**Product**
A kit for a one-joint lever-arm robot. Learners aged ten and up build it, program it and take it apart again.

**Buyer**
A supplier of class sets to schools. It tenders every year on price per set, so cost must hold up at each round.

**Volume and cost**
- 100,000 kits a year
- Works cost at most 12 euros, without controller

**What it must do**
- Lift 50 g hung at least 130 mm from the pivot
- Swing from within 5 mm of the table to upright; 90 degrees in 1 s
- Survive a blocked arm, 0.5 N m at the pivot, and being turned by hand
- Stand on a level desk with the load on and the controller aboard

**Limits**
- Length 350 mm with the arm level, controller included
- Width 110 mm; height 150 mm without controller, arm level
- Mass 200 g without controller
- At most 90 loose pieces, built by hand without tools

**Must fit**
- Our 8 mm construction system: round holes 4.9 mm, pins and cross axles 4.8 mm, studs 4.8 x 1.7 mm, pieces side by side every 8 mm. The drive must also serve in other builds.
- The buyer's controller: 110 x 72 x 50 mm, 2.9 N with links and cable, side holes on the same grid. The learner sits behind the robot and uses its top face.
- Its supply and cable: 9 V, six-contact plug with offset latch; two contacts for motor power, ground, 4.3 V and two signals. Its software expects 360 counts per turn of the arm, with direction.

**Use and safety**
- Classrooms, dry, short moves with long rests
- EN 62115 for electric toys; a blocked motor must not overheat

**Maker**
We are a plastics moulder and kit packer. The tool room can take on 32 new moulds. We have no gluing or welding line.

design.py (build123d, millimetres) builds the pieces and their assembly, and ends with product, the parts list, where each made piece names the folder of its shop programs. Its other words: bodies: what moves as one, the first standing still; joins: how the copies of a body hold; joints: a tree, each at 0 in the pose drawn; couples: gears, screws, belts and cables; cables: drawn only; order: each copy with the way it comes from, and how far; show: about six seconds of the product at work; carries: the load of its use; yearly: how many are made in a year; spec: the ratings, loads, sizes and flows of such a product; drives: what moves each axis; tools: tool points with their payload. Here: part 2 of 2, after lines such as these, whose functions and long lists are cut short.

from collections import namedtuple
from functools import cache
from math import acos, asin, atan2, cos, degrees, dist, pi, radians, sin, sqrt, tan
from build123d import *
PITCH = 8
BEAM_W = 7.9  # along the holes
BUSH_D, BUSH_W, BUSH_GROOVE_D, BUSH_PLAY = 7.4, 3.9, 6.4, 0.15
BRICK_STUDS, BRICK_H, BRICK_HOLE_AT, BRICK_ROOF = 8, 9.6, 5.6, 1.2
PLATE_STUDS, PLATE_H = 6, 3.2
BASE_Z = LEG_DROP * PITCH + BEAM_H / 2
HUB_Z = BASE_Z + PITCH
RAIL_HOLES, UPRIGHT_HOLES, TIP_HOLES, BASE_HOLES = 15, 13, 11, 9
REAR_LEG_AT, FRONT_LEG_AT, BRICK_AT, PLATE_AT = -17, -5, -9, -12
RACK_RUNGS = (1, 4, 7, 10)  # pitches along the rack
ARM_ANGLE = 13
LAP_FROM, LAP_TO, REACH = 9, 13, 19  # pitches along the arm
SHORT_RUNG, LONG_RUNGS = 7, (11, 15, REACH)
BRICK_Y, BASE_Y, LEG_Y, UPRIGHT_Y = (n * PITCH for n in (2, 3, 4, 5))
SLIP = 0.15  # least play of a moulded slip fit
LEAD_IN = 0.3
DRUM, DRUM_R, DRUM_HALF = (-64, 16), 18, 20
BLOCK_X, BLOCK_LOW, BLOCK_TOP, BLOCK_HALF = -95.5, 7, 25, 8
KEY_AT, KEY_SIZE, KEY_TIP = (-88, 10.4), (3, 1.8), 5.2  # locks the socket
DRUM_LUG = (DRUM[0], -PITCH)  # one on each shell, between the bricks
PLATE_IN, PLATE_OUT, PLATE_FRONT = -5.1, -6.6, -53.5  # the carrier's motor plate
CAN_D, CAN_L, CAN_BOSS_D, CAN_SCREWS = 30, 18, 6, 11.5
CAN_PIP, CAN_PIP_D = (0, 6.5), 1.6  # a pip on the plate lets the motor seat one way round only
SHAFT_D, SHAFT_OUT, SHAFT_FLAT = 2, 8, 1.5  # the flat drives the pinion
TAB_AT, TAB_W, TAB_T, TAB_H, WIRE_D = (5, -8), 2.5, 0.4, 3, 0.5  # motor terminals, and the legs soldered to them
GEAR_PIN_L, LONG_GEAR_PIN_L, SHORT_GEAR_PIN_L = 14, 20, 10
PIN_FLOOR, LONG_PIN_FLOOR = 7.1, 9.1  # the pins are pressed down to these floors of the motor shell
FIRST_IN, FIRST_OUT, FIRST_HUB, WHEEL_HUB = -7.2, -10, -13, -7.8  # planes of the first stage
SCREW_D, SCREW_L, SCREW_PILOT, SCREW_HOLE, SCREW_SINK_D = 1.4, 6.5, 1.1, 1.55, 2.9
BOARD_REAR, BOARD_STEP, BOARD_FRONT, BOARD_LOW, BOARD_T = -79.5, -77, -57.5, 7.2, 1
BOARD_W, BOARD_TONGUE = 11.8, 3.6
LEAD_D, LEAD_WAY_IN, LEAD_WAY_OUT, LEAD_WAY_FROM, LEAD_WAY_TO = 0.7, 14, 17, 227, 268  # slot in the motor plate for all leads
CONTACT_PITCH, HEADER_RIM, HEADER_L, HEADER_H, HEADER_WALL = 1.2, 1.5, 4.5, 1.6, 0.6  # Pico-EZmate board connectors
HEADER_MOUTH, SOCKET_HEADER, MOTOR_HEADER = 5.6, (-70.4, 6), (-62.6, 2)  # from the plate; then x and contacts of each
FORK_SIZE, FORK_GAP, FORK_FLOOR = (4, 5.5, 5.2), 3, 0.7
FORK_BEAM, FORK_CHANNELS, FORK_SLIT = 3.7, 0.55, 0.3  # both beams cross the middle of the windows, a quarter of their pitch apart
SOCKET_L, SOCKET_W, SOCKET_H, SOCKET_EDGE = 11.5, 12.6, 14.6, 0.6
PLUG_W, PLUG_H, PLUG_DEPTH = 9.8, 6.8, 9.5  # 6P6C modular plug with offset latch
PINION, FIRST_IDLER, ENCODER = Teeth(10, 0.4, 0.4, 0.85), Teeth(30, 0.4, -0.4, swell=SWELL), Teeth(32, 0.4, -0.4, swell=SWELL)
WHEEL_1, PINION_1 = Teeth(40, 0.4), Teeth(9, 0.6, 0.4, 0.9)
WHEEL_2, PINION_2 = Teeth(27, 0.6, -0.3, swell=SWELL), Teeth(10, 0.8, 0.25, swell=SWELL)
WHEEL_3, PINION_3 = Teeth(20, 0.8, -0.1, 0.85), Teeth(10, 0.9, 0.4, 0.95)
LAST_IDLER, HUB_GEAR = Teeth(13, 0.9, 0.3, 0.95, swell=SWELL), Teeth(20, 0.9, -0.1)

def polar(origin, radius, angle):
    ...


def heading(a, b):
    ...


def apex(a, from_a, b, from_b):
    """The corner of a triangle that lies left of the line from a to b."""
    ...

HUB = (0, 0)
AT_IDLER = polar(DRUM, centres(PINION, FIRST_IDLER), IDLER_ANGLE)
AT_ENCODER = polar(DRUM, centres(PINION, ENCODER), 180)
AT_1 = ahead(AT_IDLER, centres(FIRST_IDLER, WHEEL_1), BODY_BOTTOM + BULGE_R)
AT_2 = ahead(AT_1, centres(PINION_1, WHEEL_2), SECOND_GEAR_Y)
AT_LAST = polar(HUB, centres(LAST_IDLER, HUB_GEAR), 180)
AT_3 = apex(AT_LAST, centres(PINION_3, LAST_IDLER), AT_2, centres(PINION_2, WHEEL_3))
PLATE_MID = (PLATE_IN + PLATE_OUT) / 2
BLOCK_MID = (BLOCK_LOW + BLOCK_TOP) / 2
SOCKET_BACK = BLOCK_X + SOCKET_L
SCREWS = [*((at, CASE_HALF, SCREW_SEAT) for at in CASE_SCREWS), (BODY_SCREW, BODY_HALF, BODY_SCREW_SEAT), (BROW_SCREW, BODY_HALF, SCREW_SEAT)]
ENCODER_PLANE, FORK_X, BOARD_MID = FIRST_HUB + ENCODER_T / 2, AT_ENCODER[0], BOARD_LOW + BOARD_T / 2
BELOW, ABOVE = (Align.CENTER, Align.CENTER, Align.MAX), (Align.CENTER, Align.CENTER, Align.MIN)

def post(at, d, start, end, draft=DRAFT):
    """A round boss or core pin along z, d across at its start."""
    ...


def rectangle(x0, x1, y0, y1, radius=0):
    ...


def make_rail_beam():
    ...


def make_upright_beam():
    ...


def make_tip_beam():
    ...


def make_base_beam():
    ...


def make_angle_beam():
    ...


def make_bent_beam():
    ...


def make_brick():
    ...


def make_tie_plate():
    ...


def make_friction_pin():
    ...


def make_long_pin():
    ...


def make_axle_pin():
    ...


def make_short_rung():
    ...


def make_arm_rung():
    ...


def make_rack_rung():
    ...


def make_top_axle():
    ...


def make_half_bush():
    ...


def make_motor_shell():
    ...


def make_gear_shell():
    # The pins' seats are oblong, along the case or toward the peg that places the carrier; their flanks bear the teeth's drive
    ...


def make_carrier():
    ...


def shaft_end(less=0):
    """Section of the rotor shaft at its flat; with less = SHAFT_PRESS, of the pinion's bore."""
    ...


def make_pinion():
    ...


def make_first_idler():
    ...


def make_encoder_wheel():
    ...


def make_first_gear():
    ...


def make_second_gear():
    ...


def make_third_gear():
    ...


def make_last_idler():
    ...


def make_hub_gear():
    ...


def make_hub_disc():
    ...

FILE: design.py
# ---- Bought parts

def make_dc_motor():
    with BuildPart() as motor:
        Cylinder(CAN_D / 2, CAN_L, align=ABOVE)
        fillet(motor.edges().filter_by(GeomType.CIRCLE), 0.9)
        Cylinder(CAN_BOSS_D / 2, 1.2, align=BELOW)
        chamfer(motor.edges().group_by(Axis.Z)[0], LEAD_IN)
        with Locations((0, 0, CAN_L)):
            Cylinder(CAN_BOSS_D / 2, 1.5, align=ABOVE)  # rear bush
            with Locations(TAB_AT, (-TAB_AT[0], TAB_AT[1])):
                Box(TAB_T, TAB_W, TAB_H, align=ABOVE)
        add(post(HUB, SHAFT_D + 0.04, -1.2, CAN_L, 0), mode=Mode.SUBTRACT)
        add([post((0, s * CAN_SCREWS), 2, 0, 4, 0) for s in (1, -1)], mode=Mode.SUBTRACT)
        add(post(CAN_PIP, CAN_PIP_D + SLIP, 0, 1.5, 0), mode=Mode.SUBTRACT)
    return motor.part


def make_rotor():
    with BuildPart() as shaft:
        add(post(HUB, SHAFT_D, FIRST_IN - PLATE_IN, CAN_L - 0.1, 0))
        extrude(Plane.XY.offset(-SHAFT_OUT) * shaft_end(), SHAFT_OUT)
        chamfer(shaft.edges().group_by(Axis.Z)[0], LEAD_IN)
    return shaft.part


def dowel(length):
    with BuildPart() as pin:
        Cylinder(SHAFT_D / 2, length, align=ABOVE)
        chamfer(pin.edges().filter_by(GeomType.CIRCLE), 0.15)
    return pin.part


def make_gear_pin():
    return dowel(GEAR_PIN_L)


def make_long_gear_pin():
    return dowel(LONG_GEAR_PIN_L)


def make_short_gear_pin():
    return dowel(SHORT_GEAR_PIN_L)


def pan_screw(d, length, head_d, head_h, point, tip_d):
    with BuildPart() as screw:
        with BuildSketch(Plane.XZ):
            Polygon((0, -length), (tip_d / 2, -length), (d / 2, point - length), (d / 2, 0), (head_d / 2, 0), (head_d / 2, head_h / 2), (head_d / 3, head_h), (0, head_h), align=None)
        revolve(axis=Axis.Z)
        with BuildSketch(Plane.XY.offset(head_h)):  # cross recess
            Rectangle(d, d / 4)
            Rectangle(d / 4, d)
        extrude(amount=-head_h / 2, mode=Mode.SUBTRACT)
    return screw.part


def make_case_screw():
    return pan_screw(SCREW_D, SCREW_L, 2.7, 1.15, 1.1, 0.3)


def make_motor_screw():
    return pan_screw(2, 4, 4, 1.6, 0.25, 1.5)


def make_socket():
    with BuildPart() as socket:
        with Locations((BLOCK_X + SOCKET_L / 2, BLOCK_MID)):
            Box(SOCKET_L, SOCKET_H, SOCKET_W)
        chamfer([e for e in socket.edges() if e.center().X > BLOCK_X + 1], SOCKET_EDGE)
        with BuildSketch(Plane.YZ.offset(BLOCK_X)):
            with Locations((BLOCK_MID - 0.6, 0)):
                Rectangle(PLUG_H, PLUG_W)
            with Locations((BLOCK_MID + 4, 2.4)):  # offset latch
                Rectangle(3.4, 4)
        extrude(amount=PLUG_DEPTH, mode=Mode.SUBTRACT)
        with Locations((BLOCK_X + 6, BLOCK_MID - 0.6 - PLUG_H / 2, 0)), Locations(*[(0, 0, 1.02 * (k - 2.5)) for k in range(6)]):
            Box(7, 1.2, 0.45)  # contacts
        with Locations(*[(*KEY_AT, s * SOCKET_W / 2) for s in (1, -1)]):
            Box(KEY_SIZE[0] + SLIP, KEY_SIZE[1] + SLIP, SOCKET_W - 2 * (KEY_TIP - SLIP), mode=Mode.SUBTRACT)
    return socket.part


def make_fork():
    with BuildPart() as fork:
        Box(*FORK_SIZE, align=ABOVE)
        with Locations((0, 0, FORK_FLOOR)):
            Box(FORK_SIZE[0], FORK_GAP, FORK_SIZE[2], align=ABOVE, mode=Mode.SUBTRACT)
        with Locations(*[(s * FORK_CHANNELS / 2, 0, FORK_BEAM) for s in (1, -1)]):  # the slits of the two channels
            Box(FORK_SLIT, FORK_GAP + 0.4, 0.8, mode=Mode.SUBTRACT)
    return fork.part


def make_capacitor():
    with BuildPart() as capacitor:
        Box(4, 3.6, 2)
        fillet(capacitor.edges(), 0.7)
        Box(2 * TAB_AT[0] + 1.4, WIRE_D, WIRE_D)  # its leads lie across both terminals
    return capacitor.part


def header_width(contacts):
    return (contacts - 1) * CONTACT_PITCH + 2 * HEADER_RIM


def contact_row(x, contacts):
    """Where the contacts of a header lie along x, the first toward the hub."""
    return [x + ((contacts - 1) / 2 - k) * CONTACT_PITCH for k in range(contacts)]


def plug_outline(contacts, more=0):
    """Its leads leave at y = 0; two ears key it, so that it goes in one way round only."""
    half = header_width(contacts) / 2 - HEADER_WALL + more
    with BuildSketch() as shape:
        add(rectangle(-half, half, 0, HEADER_L - 1 + more))
        add(rectangle(-half - 0.3, half + 0.3, 1 - more, 2 + more))
    return shape.sketch


def header(contacts):
    """A tray under the board; the plug is pushed straight up into it."""
    with BuildPart() as tray:
        Box(header_width(contacts), HEADER_L, HEADER_H, align=(Align.CENTER, Align.MIN, Align.MAX))
        extrude(Pos(0, 0, -HEADER_H) * plug_outline(contacts), HEADER_H - 0.3, mode=Mode.SUBTRACT)
    return tray.part


def plug(contacts):
    with BuildPart() as housing:
        extrude(Pos(0, 0, -HEADER_H) * plug_outline(contacts, 0.01), HEADER_H - 0.3)
        chamfer(housing.edges().group_by(Axis.Z)[-1], LEAD_IN)
    return housing.part


def make_socket_header():
    return header(SOCKET_HEADER[1])


def make_socket_plug():
    return plug(SOCKET_HEADER[1])


def make_motor_header():
    return header(MOTOR_HEADER[1])


def make_motor_plug():
    return plug(MOTOR_HEADER[1])


# ---- Encoder board: x as in the motor unit, y from the carrier's plate outward

def board_outline():
    return [(BOARD_REAR, 0), (BOARD_FRONT, 0), (BOARD_FRONT, BOARD_W), (BOARD_STEP, BOARD_W), (BOARD_STEP, BOARD_TONGUE + 1), (BOARD_STEP - 1, BOARD_TONGUE), (BOARD_REAR, BOARD_TONGUE)]


def make_encoder_board():
    with BuildPart() as board:
        with BuildSketch():
            Polygon(*board_outline(), align=None)
        extrude(amount=BOARD_T)
    return board.part


# ---- Where everything stands

def grid(i, k=0):
    return i * PITCH, BASE_Z + k * PITCH


def place(point, y=0, turn=0, flip=False):
    """A piece whose holes run across the robot, at (x, z); its own +z points to the near side unless flipped."""
    return Pos(point[0], y, point[1]) * Rot(90, 0, 0) * Rot(0, 0, turn) * Rot(180 * flip, 0, 0)


def in_unit(at=HUB, z=0, turn=0, flip=False):
    return place((at[0], HUB_Z + at[1]), -z, turn, flip)


def spot(x, y, z=0):
    """A point of the motor unit in the robot's frame."""
    return [x, -z, HUB_Z + y]


def under_board(connector):
    return Pos(*spot(connector[0], BOARD_LOW, PLATE_OUT - HEADER_MOUTH))


def on_arm(n):
    return polar((0, HUB_Z), n * PITCH, ARM_ANGLE)


SIDES = (-1, 1)  # near, far
RACK_FOOT = grid(REAR_LEG_AT - 1, 8)
RACK_TOP = apex(RACK_FOOT, (RAIL_HOLES - 1) * PITCH, grid(FRONT_LEG_AT), (UPRIGHT_HOLES - 1) * PITCH)
RACK_ANGLE = heading(RACK_FOOT, RACK_TOP)
RUNG_POINTS = [polar(RACK_FOOT, n * PITCH, RACK_ANGLE) for n in RACK_RUNGS]
BUSH_OFF = (BEAM_W + BUSH_W) / 2 + BUSH_PLAY


def pin_list():
    """Each friction pin: (x, z), y, and the two copies that it snaps into."""
    pins = []
    for n, s in enumerate(SIDES, 1):
        shell, brick, base, leg, support = ("Motor shell-1", "Gear shell-1")[n - 1], f"Brick-{n}", f"Base beam-{n}", f"Bent beam-{n}", f"Bent beam-{n + 2}"
        pins += [(grid(DRUM_LUG[0] / PITCH + i), s * (BRICK_Y - PITCH / 2), shell, brick) for i in (-1, 1)]
        pins += [(grid(BRICK_AT + i), s * (BRICK_Y + PITCH / 2), brick, base) for i in (-3, 3)]
        pins += [(grid(REAR_LEG_AT + i), s * (BASE_Y + PITCH / 2), leg, other) for i, other in ((1, support), (2, support), (4, base))]
        pins += [(grid(FRONT_LEG_AT - 2), s * (BASE_Y + PITCH / 2), base, f"Angle beam-{n}")]
        pins += [(on_arm(i), s * (BRICK_Y - PITCH / 2), f"Hub disc-{n}", f"Rail beam-{n + 2}") for i in (-1, 1)]
        pins += [(on_arm(i), s * (BRICK_Y + PITCH / 2), f"Rail beam-{n + 2}", f"Tip beam-{n}") for i in (LAP_FROM, LAP_TO)]
    return pins


def bush_list():
    """Each half bush: (x, z), y, its turn, its axle and the beam that it lies against."""
    seats = [(at, LEG_Y + BUSH_OFF, RACK_ANGLE, f"Rack rung-{k}", "Rail beam", 0) for k, at in enumerate(RUNG_POINTS, 1)]
    seats += [(RACK_TOP, LEG_Y - BUSH_OFF, RACK_ANGLE, "Top axle-1", "Rail beam", 0), (RACK_TOP, UPRIGHT_Y + BUSH_OFF, RACK_ANGLE, "Top axle-1", "Upright beam", 0)]
    seats += [(on_arm(SHORT_RUNG), BRICK_Y + BUSH_OFF, ARM_ANGLE, "Short rung-1", "Rail beam", 2)]
    seats += [(on_arm(i), BASE_Y + BUSH_OFF, ARM_ANGLE, f"Arm rung-{k}", "Tip beam", 0) for k, i in enumerate(LONG_RUNGS, 1)]
    seats += [(on_arm(REACH), BASE_Y - BUSH_OFF, ARM_ANGLE, "Arm rung-3", "Tip beam", 0)]
    return [(at, s * y, turn, rung, f"{beam}-{first + n}") for at, y, turn, rung, beam, first in seats for n, s in enumerate(SIDES, 1)]


PINS, BUSHES = pin_list(), bush_list()

# Each mesh from the hub back: body, copy, centre, its teeth, the body that it follows, that body's teeth.
Mesh = namedtuple("Mesh", "body copy at teeth leader leader_teeth")
TRAIN = [
    Mesh("last idler", "Last idler-1", AT_LAST, LAST_IDLER, "pitch", HUB_GEAR),
    Mesh("third gear", "Third gear-1", AT_3, PINION_3, "last idler", LAST_IDLER),
    Mesh("second gear", "Second gear-1", AT_2, PINION_2, "third gear", WHEEL_3),
    Mesh("first gear", "First gear-1", AT_1, PINION_1, "second gear", WHEEL_2),
    Mesh("first idler", "First idler-1", AT_IDLER, FIRST_IDLER, "first gear", WHEEL_1),
    Mesh("rotor", "Pinion-1", DRUM, PINION, "first idler", FIRST_IDLER),
    Mesh("encoder", "Encoder wheel-1", AT_ENCODER, ENCODER, "rotor", PINION),
]


def meshed():
    """Centre, turn and copy of each gear, so that teeth stand in gaps."""
    gears = {"pitch": (HUB, ARM_ANGLE, "Hub gear-1")}
    for m in TRAIN:
        at, turn, _ = gears[m.leader]
        line = heading(at, m.at)
        gears[m.body] = (m.at, (line + 180 + 180 / m.teeth.z - (turn - line) * m.leader_teeth.z / m.teeth.z) % 360, m.copy)
    return gears


GEARS = meshed()
TAB_TOP = PLATE_IN + CAN_L + TAB_H
LEAD_Z = TAB_TOP + WIRE_D / 2

if __name__ == "__main__":
    rail, upright, tip, base, bent, angle, brick = make_rail_beam(), make_upright_beam(), make_tip_beam(), make_base_beam(), make_bent_beam(), make_angle_beam(), make_brick()
    pin, long_pin, axle_pin, bush, rack_rung, arm_rung = make_friction_pin(), make_long_pin(), make_axle_pin(), make_half_bush(), make_rack_rung(), make_arm_rung()
    disc, gear_pin, short_gear_pin, case_screw, motor_screw = make_hub_disc(), make_gear_pin(), make_short_gear_pin(), make_case_screw(), make_motor_screw()
    geared = lambda body: in_unit(GEARS[body][0], 0, GEARS[body][1])
    assembly = Compound(children=[
        *[place(grid(REAR_LEG_AT), s * LEG_Y) * bent for s in SIDES],  # Bent beam
        *[place(grid(REAR_LEG_AT - 1, 2), s * BASE_Y, 90) * bent for s in SIDES],  # Bent beam
        *[place(grid(FRONT_LEG_AT), s * BASE_Y, 180) * base for s in SIDES],  # Base beam
        *[place(grid(FRONT_LEG_AT), s * LEG_Y) * angle for s in SIDES],  # Angle beam
        *[place(grid(FRONT_LEG_AT), s * UPRIGHT_Y, heading(grid(FRONT_LEG_AT), RACK_TOP)) * upright for s in SIDES],  # Upright beam
        *[place(RACK_FOOT, s * LEG_Y, RACK_ANGLE) * rail for s in SIDES],  # Rail beam
        *[place(on_arm(-1), s * BRICK_Y, ARM_ANGLE) * rail for s in SIDES],  # Rail beam
        *[place(on_arm(LAP_FROM), s * BASE_Y, ARM_ANGLE) * tip for s in SIDES],  # Tip beam
        *[Pos(BRICK_AT * PITCH, s * BRICK_Y, BASE_Z - BRICK_HOLE_AT) * brick for s in SIDES],  # Brick
        Pos(PLATE_AT * PITCH, -PITCH / 2, BASE_Z - BRICK_HOLE_AT - PLATE_H) * make_tie_plate(),  # Tie plate-1
        *[place(at, y, ARM_ANGLE + 90 if a.startswith("Hub") else 0) * pin for at, y, a, _ in PINS],  # Friction pin
        *[place(grid(FRONT_LEG_AT), s * (LEG_Y + PITCH / 2), flip=s < 0) * long_pin for s in SIDES],  # Long pin
        *[place(grid(REAR_LEG_AT + 6), s * (BASE_Y + PITCH / 2), flip=s < 0) * axle_pin for s in SIDES],  # Axle pin
        *[place(RACK_FOOT, s * (BASE_Y + PITCH / 2), flip=s > 0) * axle_pin for s in SIDES],  # Axle pin
        *[place(at, 0, RACK_ANGLE) * rack_rung for at in RUNG_POINTS],  # Rack rung
        place(RACK_TOP, 0, RACK_ANGLE) * make_top_axle(),  # Top axle-1
        place(on_arm(SHORT_RUNG), 0, ARM_ANGLE) * make_short_rung(),  # Short rung-1
        *[place(on_arm(n), 0, ARM_ANGLE) * arm_rung for n in LONG_RUNGS],  # Arm rung
        *[place(at, y, turn) * bush for at, y, turn, _, _ in BUSHES],  # Half bush
        in_unit() * make_motor_shell(),  # Motor shell-1
        in_unit() * make_gear_shell(),  # Gear shell-1
        in_unit() * make_carrier(),  # Carrier-1
        *[in_unit(turn=ARM_ANGLE, flip=s > 0) * disc for s in SIDES],  # Hub disc
        geared("pitch") * make_hub_gear(),  # Hub gear-1
        geared("last idler") * make_last_idler(),  # Last idler-1
        geared("third gear") * make_third_gear(),  # Third gear-1
        geared("second gear") * make_second_gear(),  # Second gear-1
        geared("first gear") * make_first_gear(),  # First gear-1
        geared("first idler") * make_first_idler(),  # First idler-1
        geared("rotor") * make_pinion(),  # Pinion-1
        geared("encoder") * make_encoder_wheel(),  # Encoder wheel-1
        in_unit(DRUM, PLATE_IN) * make_dc_motor(),  # DC motor-1
        in_unit(DRUM, PLATE_IN, GEARS["rotor"][1]) * make_rotor(),  # Rotor-1
        *[in_unit(at, PIN_FLOOR - GEAR_PIN_L) * gear_pin for at in (AT_2, AT_3, AT_LAST)],  # Gear pin
        in_unit(AT_1, LONG_PIN_FLOOR - LONG_GEAR_PIN_L) * make_long_gear_pin(),  # Long gear pin-1
        *[in_unit(at, PLATE_IN - SHORT_GEAR_PIN_L) * short_gear_pin for at in (AT_IDLER, AT_ENCODER)],  # Short gear pin
        *[in_unit((DRUM[0], DRUM[1] + s * CAN_SCREWS), PLATE_OUT, flip=True) * motor_screw for s in SIDES],  # Motor screw
        *[in_unit(at, -seat, flip=True) * case_screw for at, _, seat in SCREWS],  # Case screw
        Pos(*spot(0, BOARD_LOW, PLATE_OUT)) * make_encoder_board(),  # Encoder board-1
        Pos(*spot(FORK_X, BOARD_LOW + BOARD_T, ENCODER_PLANE)) * make_fork(),  # Optical fork-1
        in_unit() * make_socket(),  # Socket-1
        in_unit((DRUM[0], DRUM[1] + TAB_AT[1] + 0.8), LEAD_Z) * make_capacitor(),  # Capacitor-1
        under_board(SOCKET_HEADER) * make_socket_header(),  # Socket header-1
        under_board(SOCKET_HEADER) * make_socket_plug(),  # Socket plug-1
        under_board(MOTOR_HEADER) * make_motor_header(),  # Motor header-1
        under_board(MOTOR_HEADER) * make_motor_plug(),  # Motor plug-1
    ])


# ---- The product

def moulded(name, material, finish):
    return {name: {"folder": name.lower().replace(" ", "_"), "material": material, "finish": f"{finish} plastic"}}


def hard_pin(length):
    return {"bought": f"hardened dowel pin {SHAFT_D} m6 x {length}, steel, ISO 8734", "material": "hardened steel, 60 HRC", "finish": "ground steel", "grams": round(0.0245 * length, 2)}


def connector(name, contacts):
    kind = f"Pico-EZmate, {contacts} contacts at {CONTACT_PITCH} mm, keyed, 2 A"
    return {f"{name} header": {"bought": f"surface-mount connector, header with gilt terminals, {kind}", "material": "LCP", "finish": "black plastic", "grams": 0.015 * contacts},
            f"{name} plug": {"bought": f"cable connector, plug with crimp terminals, {kind}", "material": "PA6", "finish": "black plastic", "grams": 0.015 * contacts}}


def pins_in(a, b):
    return [f"Friction pin-{k}" for k, p in enumerate(PINS, 1) if {a, b} == set(p[2:])]


def bushes_on(rung, side=0, inner=None):
    found = [(f"Half bush-{k}", y) for k, (_, y, _, on, _) in enumerate(BUSHES, 1) if on == rung]
    widest = max(abs(y) for _, y in found)
    return [name for name, y in found if side * y >= 0 and inner in (None, abs(y) < widest)]


def put(copies, side=0, travel=30, way=None):
    step = {"put": [copies] if isinstance(copies, str) else copies}
    return step | {"from": way or [0, side, 0], "travel": travel} if side or way else step


def greased(step):
    return step | {"grease": GREASE}


def unit_steps():
    motor = [put(["DC motor-1", "Rotor-1"]), put("Pinion-1", 1, 10), put("Capacitor-1", -1, 10)]
    # The fork and both headers are placed and reflowed with the board's other parts
    board = [put("Encoder board-1"), put("Optical fork-1", way=[0, 0, 1], travel=10), put(["Socket header-1", "Motor header-1"], way=[0, 0, -1], travel=10)]
    carrier = [
        put("Carrier-1"), put("Socket-1", way=[-1, 0, 0], travel=15),
        {"group": "motor", "steps": motor}, put("@motor", -1), put(["Motor screw-1", "Motor screw-2"], 1, 15),
        {"group": "board", "steps": board}, put("@board", 1, 20), put(["Socket plug-1", "Motor plug-1"], way=[0, 0, -1], travel=15),
        {"put": ["Encoder wheel-1"], "path": [[-1, 0, 0], [0, 0, 4.6], [0, 15, 0]]},  # down into the fork, then into mesh; its pin is pressed through it
        put(["Short gear pin-1", "Short gear pin-2"], 1, 15), greased(put("First idler-1", 1, 15)),
    ]
    shell = [put("Motor shell-1"), put(["Gear pin-1", "Gear pin-2", "Gear pin-3", "Long gear pin-1"], 1)]
    return [  # the first disc lies face down, and everything else comes from above
        greased(put("Hub disc-1")), greased(put("Hub gear-1", 1, 10)), {"group": "shell", "steps": shell}, put("@shell", 1),
        {"group": "carrier", "steps": carrier}, put("@carrier", 1, 40),
        *(greased(put(gear, 1)) for gear in ("Second gear-1", "Last idler-1", "Third gear-1", "First gear-1")),
        put("Gear shell-1", 1, 40), put([f"Case screw-{k}" for k, _ in enumerate(SCREWS, 1)], 1), greased(put("Hub disc-2", 1, 15)),
    ]


def kit_steps():
    steps = []
    for n, s in enumerate(SIDES, 1):
        shell, brick, base = ("Motor shell-1", "Gear shell-1")[n - 1], f"Brick-{n}", f"Base beam-{n}"
        steps += [{"group": f"mount {n}", "steps": [put(brick), put(pins_in(shell, brick), -s, 10), put(pins_in(brick, base), s, 10)]}, put(f"@mount {n}", s)]
    steps += [put("Tie plate-1", way=[0, 0, -1], travel=10)]
    for n, s in enumerate(SIDES, 1):
        base, leg, support, front = f"Base beam-{n}", f"Bent beam-{n}", f"Bent beam-{n + 2}", f"Angle beam-{n}"
        side = [
            put(leg), put(pins_in(leg, support) + pins_in(leg, base) + [f"Axle pin-{n}"], -s, 10), put([support], -s, 10), put(base, -s, 10),
            put(pins_in(base, front), s, 10), put(front, s, 10), put(f"Long pin-{n}", s, 20), put(f"Axle pin-{n + 2}", s, 10),
        ]
        steps += [{"group": f"side {n}", "steps": side}, put(f"@side {n}", s)]
    for rung in ("Top axle-1", "Arm rung-3"):
        steps += [{"group": rung[:-2].lower(), "steps": [put(rung), *(put(bushes_on(rung, s, True), s) for s in SIDES)]}]
    steps += [put("Rail beam-1", -1), put("@top axle", 1, 25), put("Rail beam-2", 1)]
    steps += [step for n, s in enumerate(SIDES, 1) for step in (put(f"Upright beam-{n}", s), put(bushes_on("Top axle-1", s, False), s, 10))]
    rungs = [f"Rack rung-{k}" for k in range(1, 5)]
    steps += [put(rungs, -1, 90), *(put([b for rung in rungs for b in bushes_on(rung, s)], s, 10) for s in SIDES)]
    for n, s in enumerate(SIDES, 1):
        inner, outer = f"Rail beam-{n + 2}", f"Tip beam-{n}"
        steps += [put(pins_in(f"Hub disc-{n}", inner), s, 10), {"group": f"rail {n}", "steps": [put(inner), put(pins_in(inner, outer), s, 10), put(outer, s, 10)]}, put(f"@rail {n}", s)]
        steps += [put("@arm rung", 1, 15)] * (n == 1)
    rungs = ["Short rung-1", "Arm rung-1", "Arm rung-2"]
    return steps + [put(rungs, -1, 70), *(put([b for rung in rungs + ["Arm rung-3"] for b in bushes_on(rung, s, False)], s, 10) for s in SIDES)]


def cable(colour, *points):
    """A lead of 28 AWG inside the motor unit, through (x, y, z) and a direction at each point."""
    return {"d": LEAD_D, "finish": f"{colour} plastic", "through": [["frame", spot(*p), [u, -w, v]] for p, (u, v, w) in points]}


def to_plug(through, x):
    """Through the slot in the motor plate and up to a contact; the board lies between the leads and the gears."""
    return [((*through, PLATE_MID), (0, 0, -1)), ((x, BOARD_LOW - HEADER_H + LEAD_D, PLATE_OUT - HEADER_MOUTH), (0, 0, -1))]


def motor_leads():
    """From the terminals, over the can's rim and along its side."""
    leads = []
    for s, colour, angle, x in zip((1, -1), ("white", "black"), (264, 260), contact_row(*MOTOR_HEADER)):
        tab, through = (DRUM[0] + s * TAB_AT[0], DRUM[1] + TAB_AT[1] - TAB_W / 2), polar(DRUM, CAN_D / 2 + LEAD_D, angle)
        run = polar(HUB, 1, heading(tab, through))
        leads.append(cable(colour, ((*tab, TAB_TOP - LEAD_D), (*run, 0)), ((*through, PLATE_IN + CAN_L - 2), (0, 0, -1)), *to_plug(through, x)))
    return leads


def socket_leads():
    """Side by side from the socket and round the can."""
    leads, ring = [], CAN_D / 2 + 0.9
    along = lambda angle, z: ((*polar(DRUM, ring, angle), z), (*polar(HUB, 1, angle + 90), 0))
    for k, (colour, x) in enumerate(zip(("white", "black", "red", "green", "yellow", "blue"), contact_row(*SOCKET_HEADER))):
        z, angle = 2.5 - k, 251 - 3.8 * k
        leads.append(cable(colour, ((SOCKET_BACK, 12.6, z), (1, 0, 0)), along(205, z), along(angle - 12, z), *to_plug(polar(DRUM, ring, angle), x)))
    return leads


DARK, GREY, WHITE, BLACK = "#585b5d", "#a5a6a5", "#eeeee8", "#1b1b1d"
ARM = ["Hub gear-1", "Hub disc-1", "Hub disc-2", "Rail beam-3", "Rail beam-4", "Tip beam-1", "Tip beam-2"]
ARM += [f"Friction pin-{k}" for k, p in enumerate(PINS, 1) if p[3] in ARM]
# A cross axle lies loose in round holes: each rung can be twirled, captive between its bushes.
RUNGS = {rung: (rung.lower().replace("-", " "), "arm" if beam in ARM else "frame", [at[0], 0, at[1]]) for at, _, _, rung, beam in BUSHES}
MOTOR = "flat brushed DC motor 30 x 18, 9 V, 8200 rpm, 0.55 A, 2 A stalled, shaft 2 with flat, with leads"
GREASE = "PTFE-filled silicone grease, NLGI 2"  # 0.4 g on the pins, teeth and both hub journals; the encoder wheel stays dry

product = {
    "name": "Lever-arm kit robot",
    "yearly": 100000,
    "pieces": {
        **moulded("Rail beam", "ABS", DARK), **moulded("Tip beam", "ABS", DARK),
        **moulded("Upright beam", "ABS", GREY), **moulded("Base beam", "ABS", GREY), **moulded("Bent beam", "ABS", GREY), **moulded("Angle beam", "ABS", GREY),
        **moulded("Brick", "ABS", WHITE), **moulded("Tie plate", "ABS", WHITE),
        **moulded("Friction pin", "acetal (POM)", BLACK), **moulded("Long pin", "acetal (POM)", BLACK), **moulded("Axle pin", "acetal (POM)", "#c9bd72"),
        **moulded("Rack rung", "acetal (POM)", GREY), **moulded("Short rung", "acetal (POM)", GREY),
        **moulded("Arm rung", "acetal (POM)", BLACK), **moulded("Top axle", "acetal (POM)", BLACK),
        **moulded("Half bush", "ABS", "#cfc42c"),
        **moulded("Motor shell", "ABS", WHITE), **moulded("Gear shell", "ABS", WHITE), **moulded("Carrier", "ABS", DARK),
        **moulded("Hub disc", "acetal (POM)", "#e58a25"), **moulded("Hub gear", "acetal (POM)", WHITE),
        **moulded("Last idler", "PA6-GF30", BLACK), **moulded("Third gear", "acetal (POM)", WHITE), **moulded("Second gear", "PA6-GF30", BLACK),
        **moulded("First gear", "acetal (POM)", WHITE), **moulded("First idler", "PA6", BLACK), **moulded("Pinion", "acetal (POM)", WHITE),
        **moulded("Encoder wheel", "PA6", BLACK),
        "Encoder board": {"folder": "encoder_board", "material": "FR4", "finish": "green plastic"},
        "DC motor": {"bought": MOTOR, "material": "steel", "finish": "zinc steel", "grams": 38,
                     "threads": [{"male": False, "d": 2, "pitch": 0.4, "from": [0, s * CAN_SCREWS, 0], "to": [0, s * CAN_SCREWS, 3.5]} for s in SIDES]},
        "Rotor": {"bought": MOTOR, "material": "steel", "finish": "steel", "grams": 0.7},  # the shaft alone; the armature is weighed with the can
        "Gear pin": hard_pin(GEAR_PIN_L), "Long gear pin": hard_pin(LONG_GEAR_PIN_L), "Short gear pin": hard_pin(SHORT_GEAR_PIN_L),
        "Motor screw": {"bought": "ISO7045 M2x4"},  # ordered with a nylon locking patch on the thread
        "Case screw": {"bought": f"TAPPING {SCREW_D}x{SCREW_L}"},
        "Optical fork": {"bought": f"two-channel slotted optical sensor for reflow, {FORK_GAP} mm gap, beams {FORK_BEAM} high and {FORK_CHANNELS} apart, infrared lamp 20 mA",
                         "material": "LCP", "finish": "black plastic", "grams": 0.15},
        "Socket": {"bought": "modular socket 6P6C with offset latch and leads, 2 A", "material": "PBT-GF30", "finish": "black plastic", "grams": 1.8},
        "Capacitor": {"bought": "ceramic capacitor 100 nF 50 V, axial", "material": "ceramic", "finish": "#c9892b plastic", "grams": 0.1},
        **connector("Socket", SOCKET_HEADER[1]), **connector("Motor", MOTOR_HEADER[1]),
    },
    "bodies": {"frame": ["Motor shell-1"], "arm": ARM, **{m.body: [m.copy] + ["Rotor-1"] * (m.body == "rotor") for m in TRAIN},
               **{name: [rung, *bushes_on(rung)] for rung, (name, _, _) in RUNGS.items()}},
    "joins": [
        *[[f"Friction pin-{k}", other, "snap"] for k, p in enumerate(PINS, 1) for other in p[2:]],
        *[[f"Long pin-{n}", f"{beam}-{n}", "snap"] for n in (1, 2) for beam in ("Base beam", "Upright beam")],  # the angle beam lies between collar and base beam
        *[[f"Axle pin-{n + first}", f"{beam}-{n}", "snap"] for n in (1, 2) for first, beam in ((0, "Base beam"), (2, "Rail beam"))],
        # Cross ends, bushes and studs are the kit's clutch fits, set and pulled off by hand; their moulds hold 0.02
        *[[f"Axle pin-{n}", f"Bent beam-{n}", "press"] for n in range(1, 5)],
        *[[f"Half bush-{k}", b[3], "press"] for k, b in enumerate(BUSHES, 1)],
        *[["Tie plate-1", f"Brick-{n}", "press"] for n in (1, 2)],
        *[["Hub gear-1", f"Hub disc-{n}", "snap"] for n in (1, 2)],
        ["Motor shell-1", "Carrier-1", "press"], ["Gear shell-1", "Carrier-1", "press"], ["Pinion-1", "Rotor-1", "press"],
        *[[pin, "Motor shell-1", "press"] for pin in ("Gear pin-1", "Gear pin-2", "Gear pin-3", "Long gear pin-1")],
        *[[part, "Carrier-1", "press"] for part in ("Short gear pin-1", "Short gear pin-2", "Encoder board-1")],
        *[[f"{name} plug-1", f"{name} header-1", "press"] for name in ("Socket", "Motor")],
        *[[part, "Encoder board-1", "solder"] for part in ("Optical fork-1", "Socket header-1", "Motor header-1")], ["Capacitor-1", "DC motor-1", "solder"],
    ],
    "joints": [
        # The hub itself turns endlessly; the range is the arm's, from the table to the top axle
        {"name": "pitch", "type": "hinge", "on": "frame", "moves": "arm", "at": spot(*HUB), "axis": [0, -1, 0], "range": [-28, 94]},
        *[{"name": m.body, "type": "hinge", "on": "frame", "moves": m.body, "at": spot(*m.at), "axis": [0, -1, 0]} for m in TRAIN],
        *[{"name": name, "type": "hinge", "on": on, "moves": name, "at": at, "axis": [0, -1, 0]} for name, on, at in RUNGS.values()],
    ],
    "couples": [{"follows": m.body, "drive": m.leader, "ratio": -m.leader_teeth.z / m.teeth.z, "between": [m.copy, GEARS[m.leader][2]]} for m in TRAIN],
    "drives": [{"joint": "pitch", "by": ["DC motor-1", "Rotor-1"], "rated": 0.17, "peak": 0.5, "speed": 1020, "brake": False}],  # speed without load; 700 at the rated torque
    # The controller's weight on the rack balances the payload; without it the frame tips at 7 g on the last rung, or on a slope of 8 degrees.
    # The controller is 72 wide and lies on both rails, flush with their outer faces. The rack is too steep for friction to hold it:
    # its own links and pins tie its side holes to the rails' free holes. With the payload on, it must ramp under 35 rad/s2, or the rear feet lift.
    "carries": [{"on": ["Rail beam-1", "Rail beam-2"], "newtons": 2.9}],

    "tools": [{"on": "Tip beam-1", "at": [on_arm(REACH)[0], 0, on_arm(REACH)[1]], "payload_kg": 0.05}],  # the load hangs on Arm rung-3, between both tip beams
    # Socket-1 has six leads to Socket plug-1 on Encoder board-1, contact for contact; DC motor-1 has two to Motor plug-1.
    # 9 V rail, 0.55 A working, 2 A stalled: H-bridge in the controller, contact 1, the board's self-resetting fuse, DC motor-1, contact 2; Capacitor-1 lies across the motor.
    # The fuse holds 0.75 A, and 0.6 A at 50 C; it sits at the board's outer edge, with the plate and 10 mm of air between it and the warm can.
    # 4.3 V rail, under 20 mA: contact 4 (ground on 3) to Encoder board-1 and Optical fork-1; channels A and B return on contacts 5 and 6.
    # There is no brake; the stop button is the controller's and switches the H-bridge off.
    "cables": [*motor_leads(), *socket_leads()],
    "order": [{"group": "unit", "steps": unit_steps()}, put("@unit"), *kit_steps()],
    "show": [{"move": {"pitch": angle}, "seconds": seconds} for angle, seconds in ((-25, 0.8), (88, 2), (-25, 1), (45, 1.4), (0, 0.8))],
    "spec": {
        "grams": 150,
        "size": [308, 96, 135], "volts": 9,
        "loads": [{"joint": "pitch", "newton_metres": 0.5}, {"on": "Arm rung-3", "newtons": 0.5, "way": [0, 0, -1]}],
    },
}
